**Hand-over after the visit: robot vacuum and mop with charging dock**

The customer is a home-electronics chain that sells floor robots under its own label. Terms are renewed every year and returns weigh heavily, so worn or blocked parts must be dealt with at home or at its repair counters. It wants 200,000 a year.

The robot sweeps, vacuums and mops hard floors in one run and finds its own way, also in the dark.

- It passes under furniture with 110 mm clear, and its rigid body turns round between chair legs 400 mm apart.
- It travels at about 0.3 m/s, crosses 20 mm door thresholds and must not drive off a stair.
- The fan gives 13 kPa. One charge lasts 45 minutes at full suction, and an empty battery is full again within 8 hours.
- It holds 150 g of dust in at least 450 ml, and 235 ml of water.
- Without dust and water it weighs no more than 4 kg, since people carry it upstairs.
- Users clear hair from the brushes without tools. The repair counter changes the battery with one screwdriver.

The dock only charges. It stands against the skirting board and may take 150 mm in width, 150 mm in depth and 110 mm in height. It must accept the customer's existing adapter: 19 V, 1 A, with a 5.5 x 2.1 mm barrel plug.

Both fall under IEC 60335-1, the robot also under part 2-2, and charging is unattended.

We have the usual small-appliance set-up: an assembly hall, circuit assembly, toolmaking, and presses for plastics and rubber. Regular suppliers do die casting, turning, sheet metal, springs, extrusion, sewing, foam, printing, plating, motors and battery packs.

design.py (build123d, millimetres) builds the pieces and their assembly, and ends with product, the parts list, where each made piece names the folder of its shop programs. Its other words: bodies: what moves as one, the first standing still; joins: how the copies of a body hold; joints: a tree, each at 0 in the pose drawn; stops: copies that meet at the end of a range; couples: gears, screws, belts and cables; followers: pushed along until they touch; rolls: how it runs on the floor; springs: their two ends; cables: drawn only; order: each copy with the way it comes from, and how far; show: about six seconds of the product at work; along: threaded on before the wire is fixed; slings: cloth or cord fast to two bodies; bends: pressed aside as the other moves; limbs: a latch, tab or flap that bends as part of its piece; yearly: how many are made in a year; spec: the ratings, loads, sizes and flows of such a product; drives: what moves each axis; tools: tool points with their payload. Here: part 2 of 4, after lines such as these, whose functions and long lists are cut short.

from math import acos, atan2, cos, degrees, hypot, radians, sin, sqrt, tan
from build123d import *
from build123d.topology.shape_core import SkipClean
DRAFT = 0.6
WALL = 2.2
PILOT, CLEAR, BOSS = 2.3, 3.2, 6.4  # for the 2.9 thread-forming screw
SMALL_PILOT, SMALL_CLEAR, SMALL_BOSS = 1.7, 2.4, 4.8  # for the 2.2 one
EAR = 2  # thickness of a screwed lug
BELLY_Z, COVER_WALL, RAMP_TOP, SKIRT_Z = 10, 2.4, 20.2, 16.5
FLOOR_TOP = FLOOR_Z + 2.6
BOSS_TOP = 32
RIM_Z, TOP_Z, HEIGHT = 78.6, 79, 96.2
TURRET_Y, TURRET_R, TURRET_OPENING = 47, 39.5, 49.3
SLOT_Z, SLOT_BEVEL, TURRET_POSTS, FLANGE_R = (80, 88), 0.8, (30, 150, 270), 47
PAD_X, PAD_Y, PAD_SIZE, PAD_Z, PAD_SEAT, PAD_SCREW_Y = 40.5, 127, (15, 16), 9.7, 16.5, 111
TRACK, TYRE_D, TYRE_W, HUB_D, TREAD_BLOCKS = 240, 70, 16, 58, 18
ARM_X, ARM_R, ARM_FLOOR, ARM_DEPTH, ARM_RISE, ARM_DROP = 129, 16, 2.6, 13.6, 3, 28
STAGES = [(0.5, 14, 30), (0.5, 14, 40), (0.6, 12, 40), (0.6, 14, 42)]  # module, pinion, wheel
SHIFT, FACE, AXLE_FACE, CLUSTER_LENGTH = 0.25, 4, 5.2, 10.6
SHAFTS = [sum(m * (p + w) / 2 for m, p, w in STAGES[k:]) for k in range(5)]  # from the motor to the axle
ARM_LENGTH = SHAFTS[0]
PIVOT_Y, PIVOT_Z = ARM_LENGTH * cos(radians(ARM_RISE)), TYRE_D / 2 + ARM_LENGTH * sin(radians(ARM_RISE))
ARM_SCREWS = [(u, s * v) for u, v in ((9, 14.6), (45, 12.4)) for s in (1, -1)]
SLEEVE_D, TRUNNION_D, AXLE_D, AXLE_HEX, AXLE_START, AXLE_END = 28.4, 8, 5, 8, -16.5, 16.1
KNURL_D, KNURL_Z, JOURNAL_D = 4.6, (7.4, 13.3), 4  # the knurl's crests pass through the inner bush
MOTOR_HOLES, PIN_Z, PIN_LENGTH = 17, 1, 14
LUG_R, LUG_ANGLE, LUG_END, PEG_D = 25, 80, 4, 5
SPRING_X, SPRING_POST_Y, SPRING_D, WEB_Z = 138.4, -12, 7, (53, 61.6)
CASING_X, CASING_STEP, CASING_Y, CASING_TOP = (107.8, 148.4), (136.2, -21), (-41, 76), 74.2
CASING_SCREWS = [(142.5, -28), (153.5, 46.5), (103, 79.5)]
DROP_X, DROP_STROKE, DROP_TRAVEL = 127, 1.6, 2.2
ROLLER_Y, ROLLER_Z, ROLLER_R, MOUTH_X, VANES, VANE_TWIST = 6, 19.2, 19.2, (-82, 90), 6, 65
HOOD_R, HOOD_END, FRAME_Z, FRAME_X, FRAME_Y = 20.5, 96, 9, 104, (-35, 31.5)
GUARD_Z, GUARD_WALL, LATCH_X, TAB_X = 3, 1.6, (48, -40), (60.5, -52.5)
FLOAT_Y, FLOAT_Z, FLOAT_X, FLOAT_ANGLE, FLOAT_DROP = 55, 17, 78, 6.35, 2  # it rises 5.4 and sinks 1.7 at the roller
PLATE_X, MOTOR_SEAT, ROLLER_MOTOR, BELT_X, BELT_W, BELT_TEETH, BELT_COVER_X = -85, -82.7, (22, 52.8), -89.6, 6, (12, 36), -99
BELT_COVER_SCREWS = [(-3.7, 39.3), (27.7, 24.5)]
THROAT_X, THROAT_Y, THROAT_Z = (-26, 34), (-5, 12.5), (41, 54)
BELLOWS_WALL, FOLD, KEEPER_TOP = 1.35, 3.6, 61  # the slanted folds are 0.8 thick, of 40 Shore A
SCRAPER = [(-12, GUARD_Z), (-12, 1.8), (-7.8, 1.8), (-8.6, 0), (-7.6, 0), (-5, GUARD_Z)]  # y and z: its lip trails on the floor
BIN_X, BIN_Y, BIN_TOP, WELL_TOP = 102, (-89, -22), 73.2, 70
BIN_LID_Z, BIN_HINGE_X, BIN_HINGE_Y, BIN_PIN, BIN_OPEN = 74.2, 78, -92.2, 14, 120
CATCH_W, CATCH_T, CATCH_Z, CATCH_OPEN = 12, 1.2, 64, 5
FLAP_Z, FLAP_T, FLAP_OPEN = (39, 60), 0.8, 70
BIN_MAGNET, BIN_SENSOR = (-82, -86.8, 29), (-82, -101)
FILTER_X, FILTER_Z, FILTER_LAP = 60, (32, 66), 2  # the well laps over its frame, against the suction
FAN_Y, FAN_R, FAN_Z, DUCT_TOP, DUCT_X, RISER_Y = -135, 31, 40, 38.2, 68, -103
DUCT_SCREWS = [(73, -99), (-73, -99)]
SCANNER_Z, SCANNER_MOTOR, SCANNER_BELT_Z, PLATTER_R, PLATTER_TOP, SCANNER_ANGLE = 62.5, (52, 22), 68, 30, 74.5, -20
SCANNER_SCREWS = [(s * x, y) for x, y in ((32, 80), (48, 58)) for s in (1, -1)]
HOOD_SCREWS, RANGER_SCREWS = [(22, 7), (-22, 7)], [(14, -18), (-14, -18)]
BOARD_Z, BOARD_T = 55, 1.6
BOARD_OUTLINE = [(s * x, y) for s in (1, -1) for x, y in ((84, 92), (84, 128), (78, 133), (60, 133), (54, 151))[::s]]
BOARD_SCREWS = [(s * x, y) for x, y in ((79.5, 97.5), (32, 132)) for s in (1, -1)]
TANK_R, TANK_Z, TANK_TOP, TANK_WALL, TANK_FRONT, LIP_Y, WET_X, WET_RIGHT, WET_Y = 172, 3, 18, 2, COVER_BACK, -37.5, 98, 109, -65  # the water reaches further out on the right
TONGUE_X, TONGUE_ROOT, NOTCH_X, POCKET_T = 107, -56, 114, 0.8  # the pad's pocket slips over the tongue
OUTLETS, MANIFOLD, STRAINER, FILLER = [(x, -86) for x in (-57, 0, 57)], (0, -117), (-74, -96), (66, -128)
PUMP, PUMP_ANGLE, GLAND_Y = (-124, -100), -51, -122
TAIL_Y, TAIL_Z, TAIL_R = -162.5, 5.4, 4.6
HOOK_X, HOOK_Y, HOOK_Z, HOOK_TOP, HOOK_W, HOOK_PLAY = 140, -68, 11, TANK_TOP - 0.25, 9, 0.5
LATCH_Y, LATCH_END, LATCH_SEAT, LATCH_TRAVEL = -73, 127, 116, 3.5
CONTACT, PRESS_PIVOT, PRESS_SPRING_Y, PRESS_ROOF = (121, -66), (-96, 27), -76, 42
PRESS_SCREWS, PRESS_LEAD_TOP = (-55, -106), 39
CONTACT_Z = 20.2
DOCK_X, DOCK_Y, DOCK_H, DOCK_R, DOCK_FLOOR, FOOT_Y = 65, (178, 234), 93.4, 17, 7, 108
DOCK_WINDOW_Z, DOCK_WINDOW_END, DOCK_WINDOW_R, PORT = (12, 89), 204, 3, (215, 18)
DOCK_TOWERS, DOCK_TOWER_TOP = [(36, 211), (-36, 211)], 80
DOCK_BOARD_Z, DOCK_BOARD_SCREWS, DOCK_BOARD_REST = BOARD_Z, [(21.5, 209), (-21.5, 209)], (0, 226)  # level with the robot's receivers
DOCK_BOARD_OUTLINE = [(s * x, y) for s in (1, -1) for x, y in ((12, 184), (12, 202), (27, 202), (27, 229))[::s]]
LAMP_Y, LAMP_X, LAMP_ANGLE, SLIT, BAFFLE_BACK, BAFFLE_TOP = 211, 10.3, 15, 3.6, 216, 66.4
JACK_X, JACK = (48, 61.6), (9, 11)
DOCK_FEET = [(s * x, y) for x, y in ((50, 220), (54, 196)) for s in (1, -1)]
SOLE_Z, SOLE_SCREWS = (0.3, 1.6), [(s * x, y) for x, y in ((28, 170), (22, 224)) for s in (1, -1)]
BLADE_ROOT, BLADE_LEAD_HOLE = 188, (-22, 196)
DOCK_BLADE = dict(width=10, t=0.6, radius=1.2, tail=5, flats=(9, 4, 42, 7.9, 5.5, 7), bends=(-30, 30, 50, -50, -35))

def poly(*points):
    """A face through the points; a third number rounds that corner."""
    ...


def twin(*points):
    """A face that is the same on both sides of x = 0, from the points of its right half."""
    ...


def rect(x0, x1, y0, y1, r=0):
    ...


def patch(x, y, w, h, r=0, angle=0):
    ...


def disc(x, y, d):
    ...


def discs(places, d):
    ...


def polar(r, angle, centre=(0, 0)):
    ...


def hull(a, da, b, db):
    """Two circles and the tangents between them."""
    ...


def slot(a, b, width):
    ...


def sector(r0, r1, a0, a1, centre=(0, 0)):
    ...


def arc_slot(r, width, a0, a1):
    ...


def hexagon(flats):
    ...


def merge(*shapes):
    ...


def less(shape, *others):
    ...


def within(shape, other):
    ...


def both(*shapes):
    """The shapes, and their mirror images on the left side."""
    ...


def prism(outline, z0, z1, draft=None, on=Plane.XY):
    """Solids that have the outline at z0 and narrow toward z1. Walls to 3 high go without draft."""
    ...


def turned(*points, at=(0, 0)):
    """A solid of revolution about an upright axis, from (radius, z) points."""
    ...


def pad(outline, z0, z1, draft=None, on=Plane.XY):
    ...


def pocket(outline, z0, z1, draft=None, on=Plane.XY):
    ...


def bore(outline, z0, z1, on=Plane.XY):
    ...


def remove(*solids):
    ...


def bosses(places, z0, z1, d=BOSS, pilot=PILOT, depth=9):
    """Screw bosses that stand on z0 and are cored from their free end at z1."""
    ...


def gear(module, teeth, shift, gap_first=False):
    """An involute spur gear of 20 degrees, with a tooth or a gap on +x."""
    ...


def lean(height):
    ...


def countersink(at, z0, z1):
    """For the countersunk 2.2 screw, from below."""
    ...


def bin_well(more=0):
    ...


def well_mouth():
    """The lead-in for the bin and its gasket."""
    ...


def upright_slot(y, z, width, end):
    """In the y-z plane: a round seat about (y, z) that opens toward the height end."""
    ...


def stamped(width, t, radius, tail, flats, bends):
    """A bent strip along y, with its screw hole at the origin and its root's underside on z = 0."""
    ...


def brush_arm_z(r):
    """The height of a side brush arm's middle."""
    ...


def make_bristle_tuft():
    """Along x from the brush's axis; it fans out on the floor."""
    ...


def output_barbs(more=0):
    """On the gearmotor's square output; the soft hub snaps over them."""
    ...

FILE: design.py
def make_brush_hub():
    arm = prism(poly((9, brush_arm_z(9) - 2.2), (42, brush_arm_z(42) - 2), (42, brush_arm_z(42) + 2), (9, brush_arm_z(9) + 2.2)), -2.3, 2.3, 0, Plane.XZ)
    arm = arm.chamfer(0.9, None, arm.edges().filter_by(lambda e: e.length > 30))
    with BuildPart() as hub:
        add(turned((0, 5.2), (14.1, 6, 3.5), (13.9, 14), (0, 14)))
        add([Rot(0, 0, a) * arm for a in (0, 120, 240)])
        pocket(less(disc(0, 0, 23.6), disc(0, 0, 11.4)), 14, 8.4)
        bore(patch(0, 0, 6, 6), 14, 8.4)
        remove(output_barbs(0.05))
        remove([Rot(0, 0, a) * make_bristle_tuft() for a in (0, 120, 240)])
    return hub.part


# Wheel modules: x runs from the axle to the pivot, z outboard

LUG = polar(LUG_R, LUG_ANGLE - ARM_RISE, (ARM_LENGTH, 0))
LUG_UP, LUG_DOWN = (polar(LUG_R, LUG_ANGLE + a, (PIVOT_Y, PIVOT_Z)) for a in (0, ARM_DROP))  # y and z of the spring's peg
WHEEL_W = TRACK / 2 - ARM_X  # the tyre's middle, in the arm's z


def arm_outline():
    return merge(slot((0, 0), (ARM_LENGTH, 0), 2 * ARM_R), discs(ARM_SCREWS[:2], 5.4))


def make_wheel_arm():
    """The gear case."""
    journal = CASING_X[0] + WALL + 0.4 - ARM_X
    with BuildPart() as arm:
        pad(arm_outline(), ARM_DEPTH, 0)
        pad(disc(ARM_LENGTH, 0, SLEEVE_D + 2.4), 0, journal)
        pad(disc(ARM_LENGTH, 0, SLEEVE_D + 0.08), journal, journal - 5.6, 1)
        pocket(disc(ARM_LENGTH, 0, 25.3), journal - 5.6, 0)
        pad([disc(0, 0, 12), less(disc(0, 0, 22), disc(0, 0, 19))], 0, -4.5, 1.5)  # bush seat and dust lip
        pocket(less(slot((0, 0), (ARM_LENGTH, 0), 2 * ARM_R - 3.6), discs(ARM_SCREWS, SMALL_BOSS)), ARM_DEPTH, ARM_FLOOR)
        pocket(discs(ARM_SCREWS, SMALL_PILOT + 0.08), ARM_DEPTH, ARM_FLOOR + 1)
        bore(disc(0, 0, 7.92), -4.5, -1.5)
        pocket(disc(0, 0, AXLE_D + 0.8), -2, ARM_FLOOR, 2)
        bore([disc(ARM_LENGTH, 0, 6.6), [disc(ARM_LENGTH, s * MOTOR_HOLES / 2, CLEAR) for s in (1, -1)]], 0, ARM_FLOOR)
        bore([disc(u, 0, 1.98) for u in SHAFTS[1:4]], PIN_Z, ARM_FLOOR)
    return arm.part


def arm_cover():
    top, lug_end = ARM_DEPTH + 2, DROP_X - 3 - ARM_X
    with BuildPart() as cover:
        pad(arm_outline(), ARM_DEPTH, top)
        pad(hull((ARM_LENGTH, 0), 22, LUG, 2 * LUG_END), ARM_DEPTH, AXLE_END + 0.3)  # the spring's lug
        pad([disc(0, 0, 12), [disc(u, 0, 4.4) for u in SHAFTS[1:4]]], top, AXLE_END)
        pad(disc(ARM_LENGTH, 0, 12), top, CASING_X[1] - WALL - 0.5 - ARM_X)
        pad(disc(ARM_LENGTH, 0, TRUNNION_D + 0.06), top, CASING_X[1] + 3 - ARM_X)
        pocket(disc(ARM_LENGTH, 0, 4), ARM_DEPTH, CASING_X[1] + 1 - ARM_X)
        pad(disc(*LUG, PEG_D + 0.2), ARM_DEPTH, lug_end)
        pocket(disc(*LUG, 2.4), AXLE_END + 0.3, lug_end + 2)
        bore([disc(0, 0, 7.92), discs(ARM_SCREWS, SMALL_CLEAR)], ARM_DEPTH, AXLE_END)
        bore([disc(u, 0, 2.04) for u in SHAFTS[1:4]], ARM_DEPTH, PIN_Z + PIN_LENGTH + 0.1)
        pocket(discs(ARM_SCREWS, 4.4), top, top - 0.6)
    return cover.part


def make_right_arm_cover():
    return arm_cover()


def make_left_arm_cover():
    return mirror(arm_cover(), Plane.XZ)


def make_motor_pinion():
    with BuildPart() as pinion:
        pad(gear(*STAGES[0][:2], SHIFT), 0, FACE + 0.8, 0)
        bore(disc(0, 0, 1.98), 0, FACE + 0.8)
    return pinion.part


def cluster(stage):
    """The wheel of one stage under the pinion of the next."""
    (module, _, teeth), (next_module, next_teeth, _) = STAGES[stage:stage + 2]
    with BuildPart() as gears:
        pad(gear(module, teeth, -SHIFT, True), 0.4, 0.4 + FACE, 0)
        pocket(less(disc(0, 0, module * (teeth - 3) - 3), disc(0, 0, 5)), 0.4, 2.2)
        pad(gear(next_module, next_teeth, SHIFT), 0.4 + FACE, CLUSTER_LENGTH - 0.4, 0)
        pad(disc(0, 0, 4.4), 0, CLUSTER_LENGTH, 0)
        bore(disc(0, 0, 2.15), 0, CLUSTER_LENGTH)
    return gears.part


def make_first_gear():
    return cluster(0)


def make_second_gear():
    return cluster(1)


def make_third_gear():
    return cluster(2)


def make_axle_gear():
    module, _, teeth = STAGES[3]
    with BuildPart() as wheel:
        pad(gear(module, teeth, -SHIFT, True), 0.4, 0.4 + AXLE_FACE, 0)
        pocket(less(disc(0, 0, module * (teeth - 3) - 3.4), disc(0, 0, 9)), 0.4, 3.2)
        pad(disc(0, 0, 8), 0, 0.4)
        pad(disc(0, 0, 8), 0.4 + AXLE_FACE, CLUSTER_LENGTH)
        bore(disc(0, 0, KNURL_D - 0.08), 0, CLUSTER_LENGTH)
        pocket(disc(0, 0, AXLE_D + 0.4), CLUSTER_LENGTH, ARM_DEPTH - 0.2 - KNURL_Z[0])
    return wheel.part


def axle_shank():
    """Radius and z: it steps down from the inner bush to the knurl, and again to the outer bush."""
    r, knurl, journal = AXLE_D / 2, KNURL_D / 2, JOURNAL_D / 2
    return [(r, AXLE_START + 3), (r, KNURL_Z[0] - 0.6), (knurl, KNURL_Z[0]), (knurl, KNURL_Z[1] - 0.6), (journal, KNURL_Z[1]), (journal, AXLE_END - 0.4), (journal - 0.4, AXLE_END), (0, AXLE_END)]


def make_axle():
    """A hexagon head keys the wheel; a knurl holds the gear."""
    with BuildPart() as axle:
        pad(hexagon(AXLE_HEX), AXLE_START, AXLE_START + 3)
        add(turned((0, AXLE_START + 3), *axle_shank()))
    return axle.part


def tyre_key():
    """The ridge round the hub that the tyre is moulded over."""
    r = HUB_D / 2 + 1.2
    return turned((0, WHEEL_W - 1), (r - 0.1, WHEEL_W - 1), (r, WHEEL_W), (r - 0.1, WHEEL_W + 1), (0, WHEEL_W + 1))


def make_wheel_hub():
    inner, outer = WHEEL_W - TYRE_W / 2, WHEEL_W + TYRE_W / 2
    web = inner + 2.7
    with BuildPart() as hub:
        pad(disc(0, 0, HUB_D), WHEEL_W, inner)
        pad(disc(0, 0, HUB_D), WHEEL_W, outer)
        add(tyre_key())
        pocket(disc(0, 0, HUB_D - 4.2), outer, web)
        pocket(disc(0, 0, HUB_D - 4.2), inner, inner + 0.5)
        pad(less(disc(0, 0, 26.6), disc(0, 0, 23.2)), web, outer - 0.5)  # round the arm's dust lip
        pad([patch(*polar(20, a), 14.4, 1.3, 0, a) for a in range(0, 360, 60)], web, outer - 4)
        pad(disc(0, 0, 13.4), web, AXLE_START + 5)
        pad(disc(0, 0, 10), AXLE_START + 5, -4.8)
        bore(hexagon(AXLE_HEX + 0.05), AXLE_START, AXLE_START + 3)
        bore(disc(0, 0, AXLE_D - 0.05), AXLE_START, 0)
        pocket(disc(0, 0, AXLE_D + 0.2), -4.8, AXLE_START + 6)
    return hub.part


def make_tyre():
    pitch = 360 / TREAD_BLOCKS
    with BuildPart() as tyre:
        for side in (1, -1):
            blocks = [sector(30, TYRE_D / 2, a - 0.3 * pitch, a + 0.3 * pitch) for a in (pitch * (k + (side > 0) / 2) + 267 for k in range(TREAD_BLOCKS))]
            pad(merge(disc(0, 0, TYRE_D - 4.4), blocks), WHEEL_W, WHEEL_W + side * TYRE_W / 2, 0)
            pocket(disc(0, 0, HUB_D), WHEEL_W, WHEEL_W + side * TYRE_W / 2)
        remove(tyre_key())
    return tyre.part


def casing_outline(inset):
    (x0, x1), (y0, y1), (step_x, step_y), r = CASING_X, CASING_Y, CASING_STEP, 3 - inset
    return poly((x0 + inset, y0 + inset, r), (step_x - inset, y0 + inset, r), (step_x - inset, step_y + inset, 1 + inset), (x1 - inset, step_y + inset, r),
                (x1 - inset, y1 - inset, r), (x0 + inset, y1 - inset, r))


def casing_ears():
    roots = [(CASING_STEP[0] - 1, CASING_SCREWS[0][1]), (CASING_X[1] - 1, CASING_SCREWS[1][1]), (CASING_X[0] + 3, CASING_Y[1] - 0.5)]
    return [slot(screw, root, 6.6) for screw, root in zip(CASING_SCREWS, roots)]


DROP_Y = LUG_DOWN[0] - PEG_D / 2 + DROP_STROKE  # the drop switch's plunger at rest
DROP_SCREW = (DROP_X, DROP_Y - 12.5)


def lead_notch():
    """The drop switch's lead goes out through it, plug first."""
    return prism(rect(CASING_X[0] - 1, DROP_X - 11, DROP_Y - 10.5, DROP_Y - 1.5), CASING_TOP, CASING_TOP - 8)


def spring_slot():
    """Open above the spring and both of its hooks."""
    return prism(rect(SPRING_X - 6.5, SPRING_X + 4, CASING_STEP[1] + 1.9, LUG_UP[0] + 5), CASING_TOP, WEB_Z[1])


def journal_notches():
    return [prism(upright_slot(PIVOT_Y, PIVOT_Z, d + 0.3, 0), x - 3, x + 3, 0, Plane.YZ) for d, x in ((SLEEVE_D, CASING_X[0] + 1), (TRUNNION_D, CASING_X[1] - 1))]


def wheel_casing():
    """The hood over wheel and arm, with the arm's stops"""
    roof = CASING_TOP - 2
    with BuildPart() as casing:
        pad(casing_outline(0), FLOOR_TOP, CASING_TOP)
        pad(casing_ears(), BOSS_TOP, BOSS_TOP + EAR)
        pocket(casing_outline(2.1), FLOOR_TOP, roof)
        bore(discs(CASING_SCREWS, CLEAR), BOSS_TOP, BOSS_TOP + EAR)
        remove(journal_notches())
        pad(rect(SPRING_X + 4.2, CASING_X[1] - 1.2, -1.2, 1.2), roof, TYRE_D / 2 + ARM_R)  # stop with the wheel up
        pad(rect(SPRING_X + 4.2, CASING_X[1] - 1.2, LUG_DOWN[0] - LUG_END - 2.4, LUG_DOWN[0] - LUG_END + 0.1), roof, LUG_DOWN[1] - 2)  # stop with the wheel down
        # The spring's hook is dropped over an upright post, and the deck keeps it on
        remove(spring_slot())
        pad(merge(rect(SPRING_X - 1.2, SPRING_X + 1.2, CASING_STEP[1] + 1.2, SPRING_POST_Y), disc(SPRING_X, SPRING_POST_Y, 4.3)), *WEB_Z[::-1])
        pad(disc(SPRING_X, SPRING_POST_Y, 4.3), WEB_Z[1], CASING_TOP)
        bosses([DROP_SCREW], roof, roof - 5, SMALL_BOSS, SMALL_PILOT, 5.6)
        remove(lead_notch())
    return casing.part


def make_right_casing():
    return wheel_casing()


def make_left_casing():
    return mirror(wheel_casing(), Plane.YZ)


# Roller module

ROLLER = (ROLLER_Y, ROLLER_Z)
TUBE_X, TUBE_D, TUBE_WALL = (MOUTH_X[0] + 3, MOUTH_X[1] - 3), 19, 2
BEARING_X, IDLE_X, IDLE_W = MOTOR_SEAT - 5, (91, 98.6), 15
PULLEY_D = [2 * teeth / 3.14159 - 0.5 for teeth in BELT_TEETH]  # GT2 belt, 2 mm pitch
ROLLER_MOTOR_SCREWS = [polar(s * 8, -25, ROLLER_MOTOR) for s in (1, -1)]
ARM_REST = BELLY_Z + COVER_WALL + (FLOAT_Y - FRAME_Y[1] - 1.2) * tan(radians(FLOAT_DROP))  # the arms land on the cover's edge
BELLOWS_LENGTH = THROAT_Y[0] - BIN_Y[1] + 0.3


def arch(r):
    return within(upright_slot(*ROLLER, 2 * r, -20), rect(-50, 50, FRAME_Z, 90))


def plate_zone():
    """Outboard of the motor plate's inner face."""
    return prism(rect(-130, MOUTH_X[0], -40, 60), FRAME_Z, 90)


def throat(more=0):
    return rect(THROAT_X[0] - more, THROAT_X[1] + more, THROAT_Z[0] - more, THROAT_Z[1] + more, 3 + more)


def hood_rooms():
    """For the roller, the throat and the bearing block."""
    return [within(prism(arch(HOOD_R), -90, 100, 0, Plane.YZ), prism(rect(MOUTH_X[0], HOOD_END, -30, 40), FRAME_Z, 50)),
            prism(rect(THROAT_X[0] - 1.5, THROAT_X[1] + 1.5, THROAT_Y[0] + 2, THROAT_Y[1] - 2), 30, THROAT_Z[1] + 0.2),
            prism(patch(100, ROLLER_Y, 12, IDLE_W + 0.6), FRAME_Z, ROLLER_Z + IDLE_W / 2 + 0.1)]


def motor_seat():
    """A flat on the plate's drafted face, open upward beside the throat."""
    y, z = ROLLER_MOTOR
    return prism(merge(disc(y, z, 28.4), rect(y - 14.2, THROAT_Y[1] + 0.3, z, z + 20)), MOTOR_SEAT, -81, 0, Plane.YZ)


def make_roller_frame():
    """The suction hood with its throat, motor plate and trailing arms"""
    flange = FRAME_Z + 2
    arm = poly((27, FLOAT_Z + 2.8), (27, flange), (FRAME_Y[1], flange), (FRAME_Y[1], ARM_REST), (37, ARM_REST), (39, FLOAT_Z - 2.8), (FLOAT_Y + 2.8, FLOAT_Z - 2.8, 2.7), (FLOAT_Y + 2.8, FLOAT_Z + 2.8, 2.7))
    with BuildPart() as frame:
        add(within(prism(arch(HOOD_R + 2), PLATE_X, HOOD_END + 3, 0, Plane.YZ), prism(rect(-100, HOOD_END + WALL, -30, 40), FRAME_Z, 50)))
        add(within(prism(merge(arch(HOOD_R + 2.6), within(hull(ROLLER, 2 * HOOD_R + 5, ROLLER_MOTOR, 31), rect(-50, 50, ROLLER_Z, 90))), PLATE_X, -80, 0, Plane.YZ), plate_zone()))
        pad(less(rect(-FRAME_X, FRAME_X, *FRAME_Y, 1), rect(-110, PLATE_X, -11, 23)), FRAME_Z, flange)
        pad(rect(THROAT_X[0] - 4, THROAT_X[1] + 4, *THROAT_Y), 34, THROAT_Z[1] + 2.2)
        add(both(within(prism(arm, FLOAT_X - 1, FLOAT_X + 4, 0, Plane.YZ), prism(rect(FLOAT_X, FLOAT_X + 3, 20, 70), flange, 25))))
        add(both(prism(disc(FLOAT_Y, FLOAT_Z, 4), FLOAT_X + 2, FLOAT_X + 7.5, 0, Plane.YZ)))
        remove(hood_rooms())
        bore(throat(), -THROAT_Y[0] + 1, -THROAT_Y[0] - 3, Plane.XZ)
        # Drive end: seats of bearing and motor, and the belt cover's bosses
        pad(disc(*ROLLER, 17), PLATE_X, BEARING_X, on=Plane.YZ)
        pad(discs(BELT_COVER_SCREWS, SMALL_BOSS + 0.2), PLATE_X, BELT_COVER_X + 1.8, on=Plane.YZ)
        bore(discs(BELT_COVER_SCREWS, SMALL_PILOT), BELT_COVER_X, BELT_COVER_X + 8, Plane.YZ)
        bore(disc(*ROLLER, 12.95), BEARING_X, MOTOR_SEAT, Plane.YZ)
        bore([disc(*ROLLER, 10.5), disc(*ROLLER_MOTOR, 10.2), discs(ROLLER_MOTOR_SCREWS, 2.7)], PLATE_X, -81, Plane.YZ)
        remove(motor_seat())
        # The guard's catches
        bore([[rect(x - 4, x + 4, -25.5, -20.5) for x in LATCH_X], [rect(x - 3.3, x + 3.3, FRAME_Y[1] - 1.6, 33) for x in TAB_X]], FRAME_Z, flange)
    return frame.part


def make_belt_cover():
    """Along the roller's axis, z = 0 at its closed end."""
    depth = PLATE_X - BELT_COVER_X
    with BuildPart() as cover:
        pad(hull(ROLLER, 28.6, ROLLER_MOTOR, 25.8), 0, depth)
        pad([slot(screw, (screw[0] + s * 4, screw[1] - s * 2), 5.4) for screw, s in zip(BELT_COVER_SCREWS, (1, -1))], 0, 1.8)
        pocket(hull(ROLLER, 25.6, ROLLER_MOTOR, 22.8), depth, 1.8)
        bore([discs(BELT_COVER_SCREWS, SMALL_CLEAR), disc(*ROLLER, 4.25)], 0, 1.8)
    return cover.part


def pulley_outline(which):
    return less(disc(0, 0, PULLEY_D[which]), [slot(polar(PULLEY_D[which] / 2 - 0.2, a), polar(PULLEY_D[which], a), 1.1) for a in range(0, 360, 360 // BELT_TEETH[which])])

def make_motor_pulley():
    """z is the product's x."""
    with BuildPart() as pulley:
        pad(disc(0, 0, 10), BELT_X - BELT_W - 1.2, BELT_X - BELT_W - 0.2)
        pad(pulley_outline(0), BELT_X - BELT_W - 0.2, BELT_X + 1, 0)
        bore(disc(0, 0, 2.28), -100, -80)
    return pulley.part


def make_roller_pulley():
    """Its hexagon drives the roller."""
    end = BELT_X - BELT_W - 0.6
    with BuildPart() as pulley:
        pad(pulley_outline(1), end, BELT_X + 0.2, 0)
        pad(disc(0, 0, 24.4), BELT_X + 0.2, BELT_X + 1.4)
        pocket(less(disc(0, 0, 17.4), disc(0, 0, 7)), end, BELT_X - 0.6)
        pad(disc(0, 0, 4), end, BELT_COVER_X + 0.2)
        pad(disc(0, 0, 8), BELT_X + 1.4, BEARING_X)
        pad(disc(0, 0, 6.04), BEARING_X, MOTOR_SEAT, 0)
        pad(hexagon(5.05), MOTOR_SEAT, MOTOR_SEAT + 6)
        pocket(disc(0, 0, 2), BELT_COVER_X, BELT_X - 0.5)
        pocket(disc(0, 0, 2.4), MOTOR_SEAT + 6, BELT_X + 2)
    return pulley.part


def make_roller_tube():
    with BuildPart() as tube:
        pad(less(disc(0, 0, TUBE_D), disc(0, 0, TUBE_D - 2 * TUBE_WALL)), *TUBE_X, 0)
    return tube.part


def make_roller_vanes():
    """A rubber sleeve whose vanes sweep the dirt toward the middle."""
    middle, half = sum(TUBE_X) / 2, (TUBE_X[1] - TUBE_X[0]) / 2
    blade = Pos(0, 0, middle) * poly((TUBE_D / 2 + 0.6, -0.9), (ROLLER_R - 0.02, -0.7), (ROLLER_R - 0.02, 0.7), (TUBE_D / 2 + 0.6, 0.9))
    wing = Solid.extrude_linear_with_rotation(blade, (0, 0, middle), (0, 0, half - 1), -VANE_TWIST)
    vane = merge(wing, wing.mirror(Plane.XY.offset(middle)))
    with BuildPart() as vanes:
        pad(less(disc(0, 0, TUBE_D + 3), disc(0, 0, TUBE_D)), *TUBE_X, 0)
        add([Rot(0, 0, 30 + k * 360 / VANES) * vane for k in range(VANES)])
    return vanes.part


def end_cap():
    """Its flange under z = 0; its plug, above, is solvent-welded into the tube."""
    pad(disc(0, 0, 24), -2.2, 0)
    pad(disc(0, 0, TUBE_D - 2 * TUBE_WALL - 0.05), 0, 8, 0.8)
    pocket(disc(0, 0, 11.6), 8, 0, 1)


def make_drive_cap():
    with BuildPart() as cap:
        end_cap()
        pad(disc(0, 0, 9), 0, 4)
        bore(hexagon(5.3), -2.2, 4)
    return cap.part


def make_idle_cap():
    shoulder = TUBE_X[1] - IDLE_X[0]
    with BuildPart() as cap:
        end_cap()
        pad(disc(0, 0, 7), -2.2, shoulder, 3)
        pad(disc(0, 0, 5.04), shoulder, shoulder - 2.6)
        pad(disc(0, 0, 4.95), shoulder - 2.6, shoulder - 5, 3)
        pocket(disc(0, 0, 2), 0, shoulder - 5, 1)
    return cap.part


def make_bearing_block():
    """With the guard off, it slides 5 outboard and the roller leaves its hexagon."""
    with BuildPart() as block:
        pad(patch(0, 0, IDLE_W + 0.1, IDLE_W + 0.1, 2), *IDLE_X)
        bore(disc(0, 0, 10.95), IDLE_X[0], IDLE_X[0] + 5)
        pocket(disc(0, 0, 9.4), IDLE_X[0] + 5, IDLE_X[1] - 1.8)
    return block.part


def guard_tray(inset):
    return prism(rect(1.2 * inset - FRAME_X, FRAME_X - 1.2 * inset, FRAME_Y[0] + 1.2 * inset, FRAME_Y[1] - 1.2 * inset), FRAME_Z, GUARD_Z + inset, 28)


def make_roller_guard():
    floor, catch = GUARD_Z + GUARD_WALL, FRAME_Z + 2.05
    with BuildPart() as guard:
        add(guard_tray(0))
        pad(rect(-FRAME_X, FRAME_X, *FRAME_Y), FRAME_Z - 1.2, FRAME_Z)
        remove(guard_tray(GUARD_WALL))
        # Walls that close the suction chamber, and the bearing block's seat
        pad([rect(MOUTH_X[0] - 2, HOOD_END + 2, -16.4, -14.8), rect(MOUTH_X[0] - 2, MOUTH_X[0] - 0.4, -16, 27), rect(HOOD_END + 0.2, HOOD_END + 2, -16, 27)], floor, FRAME_Z)
        pad(patch(HOOD_END + 1.1, ROLLER_Y, 1.8, IDLE_W - 3), FRAME_Z, ROLLER_Z - IDLE_W / 2 - 0.1)
        pad(patch(IDLE_X[1] + 1.3, ROLLER_Y, 2, 10), floor - 0.4, ROLLER_Z - 3)
        bore(rect(*MOUTH_X, -7.5, 19.5), GUARD_Z, floor)
        # Grooves between the front flaps and beside the skids, and four pockets
        pocket([[rect(x - 0.5, x + 0.5, 19, 32) for x in (60.5, 30.5, 4, -23, -52.5)], [rect(x - 0.5, x + 0.5, -36, 32) for x in (MOUTH_X[0] - 0.5, MOUTH_X[1] + 0.5)],
                [patch(x, -16, 9, 6) for x in (79, 31.5, -23.5, -70.5)]], GUARD_Z, GUARD_Z + 0.6)
        # Two latches on spring arms, and two tabs in front
        for x in LATCH_X:
            s = 1 if x > 0 else -1
            pocket(less(rect(x - s * 5, x + s * 19, -29, -18.5), rect(x + s * 2, x + s * 20, -23.4, -21), rect(x - s * 3, x + s * 3, -26.5, -20.7)), GUARD_Z, floor)
            pad(rect(x - s * 3, x + s * 23, -23.4, -21), floor, floor + 2.4)
            pad(poly((-22.4, floor), (-20.7, floor), (-20.7, catch), (-19.7, catch), (-19.7, catch + 0.3), (-20.8, catch + 1.4), (-22.2, catch + 1.4)), x - 3, x + 3, 0, Plane.YZ)
        for x in TAB_X:
            y = FRAME_Y[1]
            pad(poly((y, FRAME_Z), (y - 1.5, FRAME_Z), (y - 1.5, catch), (y - 2.3, catch), (y - 2.3, catch + 0.3), (y - 1.2, catch + 1.4), (y - 0.1, catch + 1.4)), x - 3, x + 3, 0, Plane.YZ)
            pocket(rect(x - 3.2, x + 3.2, y - 3, y - 1.5), GUARD_Z, FRAME_Z)
    return guard.part


def make_scraper():
    with BuildPart() as scraper:
        pad(poly(*SCRAPER), *MOUTH_X, 0, Plane.YZ)
    return scraper.part


def bellows_sleeve(more):
    """Along z, from the roller frame to the bin. Its two folds unroll to 19.8; the frame's highest place takes 18."""
    rows = [(0, 0), *[(1.6 + 2.8 * k, FOLD * (k % 2)) for k in range(5)], (BELLOWS_LENGTH, 0)]
    return Solid.make_loft([(Pos(0, 0, z) * throat(more + fold)).outer_wire() for z, fold in rows], ruled=True)


def make_bellows():
    end = BELLOWS_LENGTH
    with BuildPart() as bellows:
        add(bellows_sleeve(BELLOWS_WALL))
        pad(throat(2.2), 0, 1)
        pad(throat(1.4), end - 3, end)
        pad(throat(3.6), end - 1.2, end)  # two flanges pinch the well's wall and the keeper, and the bin seals on this one
        pad(throat(3), end - 4, end - 2.9)
        remove(bellows_sleeve(0))
    return bellows.part


def make_bellows_keeper():
    """It closes the well's notch over the bellows."""
    (x0, x1), low = THROAT_X, THROAT_Z[1] + 1.3
    with BuildPart() as keeper:
        pad(less(rect(x0 - 1.3, x1 + 1.3, low - 2.5, KEEPER_TOP), throat(1.3)), 0, 1.7)
        pad(rect(x0 - 9, x1 + 9, low + 2, KEEPER_TOP), 0, -1.5)
    return keeper.part


# Bin and air path

def bin_outline(inset=0):
    return rect(inset - BIN_X, BIN_X - inset, BIN_Y[0] + inset, BIN_Y[1] - inset, 6 - inset)


def filter_outline(more=0):
    return rect(-FILTER_X - more, FILTER_X + more, FILTER_Z[0] - more, FILTER_Z[1] + more, 2 + more)


FILTER_ON = Plane((0, BIN_Y[0] + lean(BIN_TOP), 0), x_dir=(1, 0, 0), z_dir=(0, -1, -lean(1)))  # the bin's rear face
INLET_ON = Plane((0, BIN_Y[1] - 2 - lean(BIN_TOP), 0), x_dir=(1, 0, 0), z_dir=(0, -1, lean(1)))  # the inside of its front wall
BIN_AXIS, CATCH_X, CATCH_Y = (BIN_HINGE_Y, BIN_TOP), sum(THROAT_X) / 2, BIN_Y[1] + 0.15
HEEL = polar(4, -BIN_OPEN - degrees(acos((BIN_Y[0] - BIN_HINGE_Y) / 4)), BIN_AXIS)  # on the lid; it meets the bin's wall


def bin_lugs():
    """From x to x, each side of the lid's knuckle."""
    return [sorted((BIN_HINGE_X + s * 4, BIN_HINGE_X + s * BIN_PIN / 2)) for s in (1, -1)]


def make_bin():
    """It is emptied through its hinged lid; the filter is pushed out from inside."""
    lug = merge(disc(*BIN_AXIS, 4.8), rect(BIN_HINGE_Y, BIN_Y[0] + 1, BIN_TOP - 2.4, BIN_TOP))
    barb = poly((BIN_Y[1] - 1, CATCH_Z + 0.05), (CATCH_Y + 0.6, CATCH_Z + 0.05), (CATCH_Y + 0.6, CATCH_Z + 0.5), (BIN_Y[1] - 1, CATCH_Z + 4))
    x, y, z = BIN_MAGNET
    with BuildPart() as tub:
        pad(bin_outline(), BIN_TOP, FLOOR_TOP)
        chamfer(tub.faces().sort_by(Axis.Z)[0].edges(), 1)
        pocket(bin_outline(2), BIN_TOP, FLOOR_TOP + 2)
        bore(throat(), -BIN_Y[1] - 1, -BIN_Y[1] + 4, Plane.XZ)
        bore(filter_outline(0.2), 1, -3, FILTER_ON)
        bore(filter_outline(1.5), 1, -0.9, FILTER_ON)
        add(both([prism(lug, *span, 0, Plane.YZ) for span in bin_lugs()]))
        bore(disc(*BIN_AXIS, 1.98), -BIN_X, BIN_X, Plane.YZ)
        pad(barb, CATCH_X - 3, CATCH_X + 3, 0, Plane.YZ)
        pad(rect(x - 4.6, x + 4.6, y - 0.6, y + 4.8), FLOOR_TOP + 2, z + 3)  # the magnet's slot
        pocket(rect(x - 3.15, x + 3.15, y + 0.1, y + 3.4), z + 3, z - 3)
    return tub.part


def finger_grips(more=0):
    return both(rect(14 - more, 34 + more, -72 - more, -40 + more, 6 + more))


def knuckles(outline, more=0):
    return both(prism(outline, BIN_HINGE_X - 3.8 - more, BIN_HINGE_X + 3.8 + more, 0, Plane.YZ))


def catch_window():
    return prism(rect(CATCH_X - 3.4, CATCH_X + 3.4, CATCH_Z, CATCH_Z + 3), -CATCH_Y + 0.5, -CATCH_Y - 30, 0, Plane.XZ)


def make_bin_lid():
    """Its catch springs over a barb on the bin, and a fingernail lifts it off by its lip."""
    top, face = BIN_LID_Z + 2, CATCH_Y + CATCH_T
    knuckle = merge(disc(*BIN_AXIS, 4.8), poly((BIN_Y[0] + 1, BIN_LID_Z), (BIN_Y[0] + 1, top), (BIN_HINGE_Y - 1.4, top), HEEL, polar(2.4, 255, BIN_AXIS), polar(1, 90, BIN_AXIS)))
    catch = poly((BIN_Y[1] - 1, BIN_LID_Z), (CATCH_Y, BIN_LID_Z), (CATCH_Y, CATCH_Z - 1.2), (CATCH_Y + 0.7, CATCH_Z - 2.2), (face + 1.4, CATCH_Z - 2.2),
                 (face + 1.4, CATCH_Z - 1.2), (face, CATCH_Z - 0.4), (face, top, 0.8), (BIN_Y[1] - 1, top))
    with BuildPart() as lid:
        pad(bin_outline(), BIN_LID_Z, top)
        pad(less(bin_outline(3.4), bin_outline(4.9)), BIN_LID_Z, BIN_LID_Z - 3)  # locates the gasket
        pad(finger_grips(1.8), BIN_LID_Z, BIN_LID_Z - 9)
        pocket(finger_grips(), top, BIN_LID_Z - 7.2)
        add(knuckles(knuckle))
        remove(knuckles(disc(*BIN_AXIS, 2.2), 1))
        pad(catch, CATCH_X - CATCH_W / 2, CATCH_X + CATCH_W / 2, 0, Plane.YZ)
        remove(catch_window())
    return lid.part


def make_bin_gasket():
    """The shut lid squeezes it to 1."""
    with BuildPart() as gasket:
        pad(less(bin_outline(0.1), bin_outline(3.3)), 0, 1.5)
    return gasket.part


def make_inlet_flap():
    """Stuck on above the inlet; the suction bends it inward, and it falls shut when the fan stops."""
    with BuildPart() as flap:
        pad(rect(THROAT_X[0] - 2, THROAT_X[1] + 2, *FLAP_Z, 2), 0, FLAP_T)
    return flap.part


def make_filter_gasket():
    """It covers the joint between filter and bin, and the well's wall squeezes it to 1.8."""
    with BuildPart() as gasket:
        pad(less(filter_outline(4.6), filter_outline(0.5 - FILTER_LAP)), 0, 2.5)
    return gasket.part


def duct_rooms(inset):
    """The riser behind the filter, and the channel under the fan."""
    riser = prism(rect(inset - DUCT_X, DUCT_X - inset, RISER_Y + inset, -85), FLOOR_TOP, WELL_TOP - inset)
    r = FAN_R - 2 - inset
    channel = prism(twin((r, RISER_Y + 5), (r, FAN_Y - r, r - 1)), FLOOR_TOP, DUCT_TOP - inset)
    return merge(riser, channel)


def duct_ears():
    return [slot((x, y), (x * 0.92, y), 6.6) for x, y in DUCT_SCREWS]


def make_fan_duct():
    with BuildPart() as duct:
        add(duct_rooms(0))
        pad(duct_ears(), BOSS_TOP, BOSS_TOP + EAR)
        remove(duct_rooms(2))
        pocket(bin_well(2.4), FLOOR_TOP, WELL_TOP)
        lintel = FILTER_X - FILTER_LAP - 0.3
        add(less(prism(rect(-lintel, lintel, BIN_Y[0] - 4.2, BIN_Y[0] - 1.7), WELL_TOP, FILTER_Z[1] - FILTER_LAP), well_mouth()))
        bore([discs(DUCT_SCREWS, CLEAR), disc(0, FAN_Y, 30)], BOSS_TOP, DUCT_TOP)
    return duct.part


def make_fan_gasket():
    with BuildPart() as gasket:
        pad(less(disc(0, 0, 48), disc(0, 0, 31)), 0, 2.5)
    return gasket.part


# Scanner, about its own axis but for the black hood

SCANNER_PULLEY = (SCANNER_MOTOR[0], SCANNER_MOTOR[1] - TURRET_Y)
SCANNER_MOTOR_SCREWS = [polar(s * 8, 64, SCANNER_PULLEY) for s in (1, -1)]
BEARING_Z, PULLEY_ROOT, BELT_CORD = SCANNER_Z + 3, 6, 1.6


def make_scanner_base():
    top, ears = SCANNER_Z + 2, [(x, y - TURRET_Y) for x, y in SCANNER_SCREWS]
    with BuildPart() as base:
        pad(merge(disc(0, 0, 70), hull((0, 0), 44, SCANNER_PULLEY, 26), [hull((0, 0), 24, ear, 8) for ear in ears]), SCANNER_Z, top)
        pad(disc(0, 0, 23), top, BEARING_Z, 10)
        pad(disc(0, 0, 19.88), BEARING_Z, BEARING_Z + 6.6)  # both of the bearing's rings are bonded, as moulded seats scatter too much to press
        pocket(disc(0, 0, 16.2), SCANNER_Z, BEARING_Z + 7, 1)
        bore([discs(ears, CLEAR), disc(*SCANNER_PULLEY, 6.4), discs(SCANNER_MOTOR_SCREWS, 2.2)], SCANNER_Z, top)
    return base.part


def make_scanner_platter():
    with BuildPart() as platter:
        pad(disc(0, 0, 2 * PLATTER_R + 4.6), BEARING_Z, BEARING_Z + 1.4)
        pad(disc(0, 0, 2 * PLATTER_R + 0.03), BEARING_Z + 1.4, PLATTER_TOP)
        pocket(less(disc(0, 0, 2 * PLATTER_R - 3.6), disc(0, 0, 35.6)), BEARING_Z, PLATTER_TOP - 1.7, 1)
        pocket(disc(0, 0, 32.28), BEARING_Z, BEARING_Z + 7)
        pocket(disc(0, 0, 29.4), BEARING_Z, PLATTER_TOP - 1.7, 2)
        bore([discs(HOOD_SCREWS + RANGER_SCREWS, SMALL_CLEAR), disc(0, 0, 6)], PLATTER_TOP - 1.7, PLATTER_TOP)
    return platter.part


LENSES = [(-11, 6), (11, 8)]  # x and diameter: laser and receiver
LENS_Z = sum(SLOT_Z) / 2


def make_scanner_hood():
    rim, top = SCANNER_BELT_Z + 1.2, HEIGHT - 3.6
    with BuildPart() as hood:
        pad(disc(0, 0, 2 * PLATTER_R + 5.4), rim, top)
        fillet(hood.faces().sort_by(Axis.Z)[-1].edges(), 1)
        pocket(disc(0, 0, 2 * PLATTER_R + 1.6), rim, top - 1.8)
        bosses(HOOD_SCREWS, top - 1.8, PLATTER_TOP, 4.4, SMALL_PILOT, 8)
        bore([disc(x, LENS_Z, d) for x, d in LENSES], 20, 40, Plane.XZ)
    return hood.part


def make_scanner_pulley():
    """z = 0 in its groove."""
    r = PULLEY_ROOT / 2
    with BuildPart() as pulley:
        add(turned((0.99, -1.9), (r + 1.4, -1.9), (r + 1.4, -1.2), (r, -0.7), (r, 0.7), (r + 1.4, 1.2), (r + 1.4, 1.9), (0.99, 1.9)))
    return pulley.part


def circuit_board(outline, screws):
    with BuildPart() as board:
        pad(poly(*outline), 0, BOARD_T)
        bore(discs(screws, CLEAR), 0, BOARD_T)
    return board.part


def make_main_board():
    return circuit_board(BOARD_OUTLINE, BOARD_SCREWS)


# Tank and mop

def tank_outline(inset=0):
    return less(within(disc(0, 0, 2 * (TANK_R - inset)), rect(-180, 180, -180, TANK_FRONT - inset)), rect(-NOTCH_X - inset, NOTCH_X + inset, TONGUE_ROOT - inset, 0, 1.5 + inset))


def wet_room(inset=0):
    room = within(disc(0, 0, 2 * (TANK_R - TANK_WALL - 0.2 - inset)), rect(inset - WET_X, WET_RIGHT - inset, -180, WET_Y - inset))
    return less(room, rect(-7.6 - inset, 7.6 + inset, -180, TAIL_Y + 7.2 + inset))


def hook_strip(more=0):
    return arc_slot(160.5, 17 + 2 * more, 279, 322)


def make_tank_tub():
    floor, wall = TANK_Z + TANK_WALL, TANK_WALL + 0.2
    dry = less(tank_outline(wall), rect(-WET_X - wall, WET_RIGHT + wall, -180, WET_Y + wall))
    lip = twin((TONGUE_X, TONGUE_ROOT - 2), (TONGUE_X, LIP_Y, 2.5)), both(poly((NOTCH_X, TANK_FRONT - 2), (NOTCH_X, LIP_Y, 2.5), (141, LIP_Y, 4), (147, TANK_FRONT), (147, TANK_FRONT - 2)))
    back, front, guide = LATCH_Y - 2.2, LATCH_Y + 2.2, HOOK_X + HOOK_W + HOOK_PLAY
    stop = HOOK_X - 2 - LATCH_TRAVEL
    with BuildPart() as tub:
        pad(tank_outline(), floor, TANK_TOP)
        add(within(prism(tank_outline(), TANK_Z, floor), turned((0, TANK_Z), (TANK_R - 1.6, TANK_Z), (TANK_R, floor), (0, floor))))
        pad(lip, TANK_Z, floor)
        pocket([wet_room(), dry], TANK_TOP, floor)
        # Each latch lies in a walled room of its own, seen through the smoked floor; the top is welded to these walls, so that pump and contacts stay dry
        pad(both(merge(rect(LATCH_SEAT - 2, stop, back - 1.8, back), rect(LATCH_SEAT - 2, LATCH_SEAT, back - 1, front + 1), rect(LATCH_SEAT - 2, 129, front, front + 1.8),
                       rect(127.2, 129, front, TANK_FRONT - 1), rect(stop - 1.8, stop, LATCH_Y - 9.4, back), rect(stop - 1.8, 150, LATCH_Y - 9.4, LATCH_Y - 7.6)),
                 rect(HOOK_X + 1, HOOK_X + 5, back - 1.8, back), merge(rect(137, guide + 1.8, front, front + 1.8), rect(guide, guide + 1.8, front, TANK_FRONT - 1))), floor, TANK_TOP)
        pocket(both(rect(HOOK_X - 3 - HOOK_PLAY, guide, TANK_FRONT - 4, TANK_FRONT + 2)), TANK_TOP, HOOK_Z - 0.25)
        pocket(both(rect(148, 170, LATCH_Y - 7.4, LATCH_Y + 7.4)), TANK_TOP, floor)
        # Pump seat, the gland's notch, and sockets of the water fittings
        pad(less(patch(*PUMP, 33, 15, 1.5, PUMP_ANGLE), patch(*PUMP, 30.3, 12.3, 0, PUMP_ANGLE)), floor, floor + 3)
        pocket(patch(-WET_X - 1, GLAND_Y, 6, 14), TANK_TOP, floor + 3)
        pad(discs([*OUTLETS, MANIFOLD, STRAINER], 6.4), floor, floor + 2)
        bore(discs(OUTLETS, 3.1), TANK_Z, floor + 2)
        bore(discs([MANIFOLD, STRAINER], 3.1), floor - 0.5, floor + 2)
        # Posts that carry the top, and the hoses' clips
        pad([both(disc(32, -94, 3.6)), less(disc(0, -73, 8.4), disc(0, -73, 5)), patch(32, -140, 2, 8), patch(-32, -146, 2, 8)], floor, TANK_TOP)
        pad(both([patch(33, MANIFOLD[1] + s * 2.7, 3, 1.4) for s in (1, -1)]), floor, floor + 7)
        # Tail roller's well
        pocket(patch(0, TAIL_Y, 11.4, 10.6), TANK_TOP, TAIL_Z + 0.6)
        bore(patch(0, TAIL_Y, 10.6, 2.3), TAIL_Z + 1, TAIL_Z - 1.1)
        bore(patch(0, TAIL_Y, 5.4, 2 * TAIL_R + 0.6), TANK_Z, TAIL_Z + 1)
        # Underside: the hook strips' recesses, the groove behind the tongue, and the cross round the tail roller
        pocket([both(hook_strip(0.3)), rect(-NOTCH_X, NOTCH_X, TONGUE_ROOT - 5, TONGUE_ROOT - 2)], TANK_Z, TANK_Z + 0.8)
        pocket([patch(0, TAIL_Y, 11.4, 4.6, 1), patch(0, TAIL_Y, 7.4, 11.4, 1)], TANK_Z, TANK_Z + 0.4)
    return tub.part


def plug_outline(more=0, at=(0, 0)):
    """The filler plug's flange and its pull tab."""
    return merge(disc(*at, 19 + 2 * more), slot(at, (at[0], at[1] + 17), 9 + 2 * more))


def finger_dish(more=0):
    """Under the tab's end and beyond it"""
    return patch(FILLER[0], FILLER[1] + 23, 18 + 2 * more, 20 + 2 * more, 6 + more)


def make_tank_top():
    top = TANK_TOP + TANK_WALL
    with BuildPart() as lid:
        pad(tank_outline(0.14), TANK_TOP, top)
        pad(less(wet_room(0.15), wet_room(1.3), patch(-WET_X, GLAND_Y, 8, 15)), TANK_TOP, TANK_TOP - 1.5)  # locates the weld
        pad(both(rect(LATCH_SEAT + 0.5, LATCH_END - LATCH_TRAVEL - 0.5, LATCH_Y - 0.8, LATCH_Y + 0.8)), TANK_TOP, TANK_Z + TANK_WALL + 4.4)
        pad(both(patch(4.2, TAIL_Y, 1.8, 4)), TANK_TOP, TAIL_Z + 1.15)
        pad([plug_outline(1.4, FILLER), both(disc(*CONTACT, 5.6))], TANK_TOP, TANK_TOP - 2.4)
        pad(finger_dish(1.6), TANK_TOP, top - 5.8)
        bore([disc(*FILLER, 14), both(disc(*CONTACT, 2.38))], TANK_TOP - 3, top)
        pocket(plug_outline(0.2, FILLER), top, top - 1.6)
        pocket(finger_dish(), top, top - 4.2)
        pocket(both(disc(*CONTACT, 5.3)), top, CONTACT_Z - 1)
        # Ramps that lift the press levers as the tank slides in
        remove(both(prism(poly((TANK_FRONT, top - 1.35), (TANK_FRONT, top), (TANK_FRONT - 4, top)), CONTACT[0] - 5, CONTACT[0] + 5, 0, Plane.YZ)))
    return lid.part


def make_filler_plug():
    with BuildPart() as plug:
        pad(plug_outline(), 0, -1.6)
        add(turned((0, -1), (7.3, -1), (7.3, -4.4), (7.8, -4.6), (6.6, -6.4), (5.2, -6.4), (5.2, -1.8), (0, -1.8)))
        bore(disc(0, 0, 1.3), 0, -1.8)  # lets air in as the pump draws
    return plug.part


def make_hose_gland():
    """It is bedded in sealant all round; the tank's top presses on it, and its holes grip the 4 mm hoses."""
    with BuildPart() as gland:
        pad(less(rect(-7, 7, 0, TANK_TOP - TANK_Z - TANK_WALL - 3 + 0.5), discs([(3, 4.6), (-3, 4.6)], 3.6)), 0, 3)
    return gland.part


def make_tank_latch():
    """The right one as it lies; the left one is the same piece turned over."""
    x = HOOK_X - 3.5
    button = within(sector(TANK_R - 2, TANK_R + 1, -40, -10), rect(140, 180, LATCH_Y - 7, LATCH_Y + 7))
    bar = within(rect(LATCH_END, 170, LATCH_Y - 2, LATCH_Y + 2), disc(0, 0, 2 * TANK_R))
    finger = poly((x - 3.5, LATCH_Y), (x, LATCH_Y), (x, HOOK_Y + 5.2), (HOOK_X - 0.3, HOOK_Y + 5.2), (HOOK_X - 0.3, HOOK_Y + 6.6), (x - 0.8, HOOK_Y + 11.5), (x - 3.5, HOOK_Y + 11.5))
    outline = merge(button, bar, finger, rect(HOOK_X - 2, HOOK_X + 1, LATCH_Y - 6, LATCH_Y))
    with BuildPart() as latch:
        pad(outline, 0, 6.3)
        pad(outline, 0, -6.3)
    return latch.part


def make_tail_roller():
    with BuildPart() as roller:
        add(turned((0, -5), (1, -5), (1, -2.4), (2, -2.4), (2.2, -1.9), (TAIL_R, -1.9, 1), (TAIL_R, 1.9, 1), (2.2, 1.9), (2, 2.4), (1, 2.4), (1, 5), (0, 5)))
    return roller.part


def mop_outline():
    front = twin((175, -180), (175, -76), (146, -36, 8))
    notch = twin((40, -180), (21, -168, 8), (11, -154, 12))
    return less(within(disc(0, 0, 2 * TANK_R - 3), front), notch)


def make_mop_pad():
    with BuildPart() as mop:
        pad(mop_outline(), 0, TANK_Z)
    return mop.part


def pocket_form(more=0):
    """The tank's tongue on the pad, as the cloth lies over it."""
    x, front, base = TONGUE_X + 0.2 + more, LIP_Y + 0.2 + more, TANK_Z + more
    with BuildPart() as form:
        pad(rect(-NOTCH_X - 10, NOTCH_X + 10, TONGUE_ROOT - 20, LIP_Y + 12), base, base - 8, 0)
        pad(twin((x, TONGUE_ROOT - 10), (x, front, 2.5 + more)), base, base + TANK_WALL)
        fillet(form.faces().filter_by(Plane.XY).sort_by(Axis.Z)[1].inner_wires()[0].edges(), 1.1 - more)
    return form.part


def make_pad_pocket():
    """Sewn onto the pad along its front and in the tank's two notches."""
    with BuildPart() as cloth:
        pad(rect(1 - NOTCH_X, NOTCH_X - 1, TONGUE_ROOT + 0.5, -36), TANK_Z, TANK_Z + TANK_WALL + POCKET_T, 0)
        add(pocket_form(POCKET_T), mode=Mode.INTERSECT)
        remove(pocket_form())
    return cloth.part


def make_press_lever():
    """About its pivot."""
    tip, spring = CONTACT[1] - PRESS_PIVOT[0], PRESS_SPRING_Y - PRESS_PIVOT[0]
    with BuildPart() as lever:
        pad(poly((-4, -2.5), (4, -2.5), (4, tip + 4, 3.9), (-4, tip + 4, 3.9)), -1.5, 1.5)
        pad(disc(0, 0, 2.96), -7.5, 7.5, 0, Plane.YZ)
        pad(disc(0, tip, 6), -1.5, CONTACT_Z + 1 - PRESS_PIVOT[1])
        pad(disc(0, spring, 3.4), 1.5, 5)
        bore(disc(0, tip, 2.38), -8, 2)
    return lever.part


def press_lead_notches():
    """Open below, so that the cap goes over a lead that is already in place."""
    return prism(rect(-11, 11, CONTACT[1] - 1.5, CONTACT[1] + 1.5), FLOOR_TOP, PRESS_LEAD_TOP)


def make_press_cap():
    """Holds a press lever's trunnions and its spring."""
    ends = PRESS_PIVOT[0] - 5.6, CONTACT[1] + 6.4
    with BuildPart() as cap:
        pad(rect(-9.8, 9.8, *ends, 3), FLOOR_TOP, PRESS_ROOF + 1.8)
        pad(slot((0, PRESS_SCREWS[0]), (0, PRESS_SCREWS[1]), 6.6), BOSS_TOP, BOSS_TOP + EAR)
        pocket(rect(-8, 8, ends[0] + 1.8, ends[1] - 1.8, 1.2), FLOOR_TOP, PRESS_ROOF)
        pad(both(rect(4.6, 8.4, PRESS_PIVOT[0] - 1, PRESS_PIVOT[0] + 1)), PRESS_ROOF, PRESS_PIVOT[1] + 1.6)
        pad(disc(0, PRESS_SPRING_Y, 3.5), PRESS_ROOF, PRESS_PIVOT[1] + 6.5)
        bore(discs([(0, y) for y in PRESS_SCREWS], CLEAR), BOSS_TOP, BOSS_TOP + EAR)
        remove(press_lead_notches())
    return cap.part


def make_contact_rivet():
    """Knurled under the head."""
    with BuildPart() as rivet:
        add(turned((0, 0), (2.1, 0), (2.5, 0.4), (2.5, 1), (1.2, 1), (1.2, 9.7), (0.9, 10), (0, 10)))
    return rivet.part


# Dock

def dock_plan(inset=0):
    return rect(inset - DOCK_X, DOCK_X - inset, DOCK_Y[0] + inset, DOCK_Y[1] - inset, DOCK_R - inset)


def dock_body(inset, z0, z1):
    return prism(dock_plan(inset + lean(z0)), z0, z1, DRAFT)


def dock_front(top, less_by=0):
    """Ahead of the window's ends."""
    return prism(rect(-90, 90, 150, DOCK_WINDOW_END - less_by), DOCK_FLOOR, top)


def window_corner(end, gap=0):
    """What rounds the window's lower (0) or upper (1) corners."""
    y, z, r = DOCK_WINDOW_END - lean(DOCK_WINDOW_Z[end] - DOCK_FLOOR), DOCK_WINDOW_Z[end], DOCK_WINDOW_R
    centre = z - r if end else z + r
    corner = less(rect(y - r, y + 0.4, centre, z + (0.4 if end else -0.4)), disc(y - r, centre, 2 * (r - gap)))
    return prism(corner, -DOCK_X - 2, DOCK_X + 2, 0, Plane.YZ)


def dock_foot(inset=0):
    """Two prongs under the charging pads, clear of the caster"""
    x0, x1, y = PAD_X - 11.5 + inset, PAD_X + 11.5 - inset, FOOT_Y + inset
    return twin((x1, 200), (x1, y, 6 - inset), (x0, y, 6 - inset), (x0, 162 + inset, 8 + inset))


def dock_hollow(inset):
    return merge(dock_plan(inset), dock_foot(inset))


def make_dock_base():
    skin, (y, z), (w, h) = DOCK_FLOOR - 2, PORT, JACK
    lip = less(dock_body(0, DOCK_FLOOR, 20), prism(dock_plan(1.45), DOCK_FLOOR, 21, -DRAFT))
    with BuildPart() as base:
        add(dock_body(0, 0, DOCK_FLOOR))
        pad(dock_foot(), 0, DOCK_FLOOR)
        add(within(within(lip, merge(dock_front(DOCK_WINDOW_Z[0]), window_corner(0))), dock_front(20, 0.15)))
        pocket([dock_plan(2), dock_foot(2)], 0, skin)
        pocket(dock_hollow(1.1), 0, SOLE_Z[1])
        # Feet, towers, the board's posts and the blades' windows
        pad(discs(DOCK_FEET, 10.6), skin, 3)
        pad(discs(DOCK_TOWERS, 13), DOCK_FLOOR, DOCK_TOWER_TOP)
        pocket(discs(DOCK_TOWERS, 9.2), skin, DOCK_TOWER_TOP - EAR)
        bore(discs(DOCK_TOWERS, CLEAR), DOCK_TOWER_TOP - EAR, DOCK_TOWER_TOP)
        bosses(DOCK_BOARD_SCREWS, DOCK_FLOOR, DOCK_BOARD_Z)
        pocket(discs(DOCK_BOARD_SCREWS, 3.8), skin, DOCK_BOARD_Z - 10.8)
        pad(patch(*DOCK_BOARD_REST, 12, 2.6), DOCK_FLOOR, DOCK_BOARD_Z)
        pad(both(disc(PAD_X, BLADE_ROOT, SMALL_BOSS)), DOCK_FLOOR, 12.6)
        bore(both(disc(PAD_X, BLADE_ROOT, SMALL_PILOT)), skin, 11.6)
        bosses(SOLE_SCREWS, skin, SOLE_Z[1], SMALL_BOSS, SMALL_PILOT, 4.7)
        bore([both(rect(PAD_X - 5.6, PAD_X + 5.6, PAD_Y - 12, PAD_Y + 12)), disc(*BLADE_LEAD_HOLE, 9)], skin, DOCK_FLOOR)
        # The jack's cradle; its rear wall takes the plug's push, and two slots hold the flange
        pad(rect(JACK_X[0] - 2, JACK_X[1] - 1.2, y - w / 2 - 2.8, y + w / 2 + 2.8, 1), DOCK_FLOOR, z + 1)
        pocket([rect(JACK_X[0] - 0.2, DOCK_X, y - w / 2 - 0.2, y + w / 2 + 0.2), patch(JACK_X[1] - 4, y, 1.8, w + 2.8)], z + 1, z - h / 2)
        pocket(rect(JACK_X[0] - 0.1, JACK_X[1] - 6, y - w / 2, y + w / 2), z - h / 2, DOCK_FLOOR)
        pocket(rect(JACK_X[1] - 3, DOCK_X - 3, y - w / 2, y + w / 2), z - h / 2, DOCK_FLOOR)
    return base.part


def make_dock_sole():
    """It shuts the blades and their leads in."""
    with BuildPart() as sole:
        pad(dock_hollow(1.3), *SOLE_Z)
        bore(discs(DOCK_FEET, 11), *SOLE_Z)
        remove([countersink(place, *SOLE_Z) for place in SOLE_SCREWS])
    return sole.part


def make_dock_shell():
    roof = DOCK_H - WALL
    with BuildPart() as shell:
        add(dock_body(0, DOCK_FLOOR, DOCK_H))
        fillet(shell.faces().sort_by(Axis.Z)[-1].edges(), 0.8)
        remove(dock_body(WALL, DOCK_FLOOR, roof), less(dock_front(DOCK_WINDOW_Z[1]), window_corner(1)))
        remove(within(dock_body(1.3, DOCK_FLOOR, roof), dock_front(roof)))
        bosses(DOCK_TOWERS, roof, DOCK_TOWER_TOP, depth=11)
        bore(slot((PORT[0], PORT[1] - 2), (PORT[0], PORT[1] + 2), 10), DOCK_X - 5, DOCK_X + 1, Plane.YZ)
    return shell.part


def make_dock_window():
    with BuildPart() as window:
        add(less(dock_body(0, DOCK_WINDOW_Z[0] + 0.1, DOCK_WINDOW_Z[1] - 0.1), window_corner(0, 0.1), window_corner(1, 0.1)))
        add(dock_body(1.45, DOCK_WINDOW_Z[0] + DOCK_WINDOW_R, DOCK_H - WALL - 0.1))
        pad(dock_plan(1.6), DOCK_WINDOW_Z[0] + DOCK_WINDOW_R, DOCK_FLOOR)
        remove(dock_body(3, DOCK_FLOOR, DOCK_H))
        add(dock_front(DOCK_H, 0.15), mode=Mode.INTERSECT)
    return window.part


def baffle_rooms():
    """One for each lamp: the middle one shines through a slit, the other two past the wings to their own sides."""
    floor, front, back = DOCK_BOARD_Z + BOARD_T, DOCK_BOARD_OUTLINE[0][1], BAFFLE_BACK - 1.6
    return [prism([rect(-3.7, 3.7, front + 1.6, back), both(rect(5.3, 16, front + 1.6, back))], floor, BAFFLE_TOP - 1.6),
            prism(rect(-SLIT / 2, SLIT / 2, front - 1, front + 3), floor, BAFFLE_TOP - 2.6)]


def make_beacon_baffle():
    """It parts the beacon into a left zone, a right zone and a centre line 10 degrees wide."""
    floor, front = DOCK_BOARD_Z + BOARD_T, DOCK_BOARD_OUTLINE[0][1]
    with BuildPart() as baffle:
        pad(twin((11, front), (11, front + 1.6), (5.2, front + 1.6), (5.2, LAMP_Y - 7.5), (17.6, LAMP_Y - 7.5), (17.6, BAFFLE_BACK)), floor, BAFFLE_TOP)
        pad([slot((x, y), (0.85 * x, y), 6.6) for x, y in DOCK_BOARD_SCREWS], floor, floor + EAR)
        remove(baffle_rooms())
        bore(discs(DOCK_BOARD_SCREWS, CLEAR), floor, floor + EAR)
    return baffle.part


def make_dock_blade():
    return stamped(**DOCK_BLADE)


def make_dock_board():
    return circuit_board(DOCK_BOARD_OUTLINE, DOCK_BOARD_SCREWS)


# Springs, and bought parts to their catalogue sizes

WHEEL_SPRING = dict(wire=0.9, outer=SPRING_D, active_coils=38, free_length=45, fitted_length=round(LUG_UP[0] - SPRING_POST_Y - 4.7, 1), ends="hooks")

LATCH_SPRING = dict(wire=0.4, outer=4, active_coils=8, free_length=15, fitted_length=LATCH_END - LATCH_SEAT - 0.2, ends="closed")
PRESS_SPRING = dict(wire=0.5, outer=5.4, active_coils=8, free_length=20, fitted_length=PRESS_ROOF - PRESS_PIVOT[1] - 1.5, ends="closed")


def ring(outer, inner, z0, z1):
    with BuildPart() as part:
        pad(less(disc(0, 0, outer), disc(0, 0, inner)), z0, z1, 0)
    return part.part


def coil(wire, outer, fitted_length, **_):
    return ring(outer, outer - 2 * wire, 0, fitted_length)


def block(outline, z0, z1):
    with BuildPart() as part:
        pad(outline, z0, z1, 0)
    return part.part
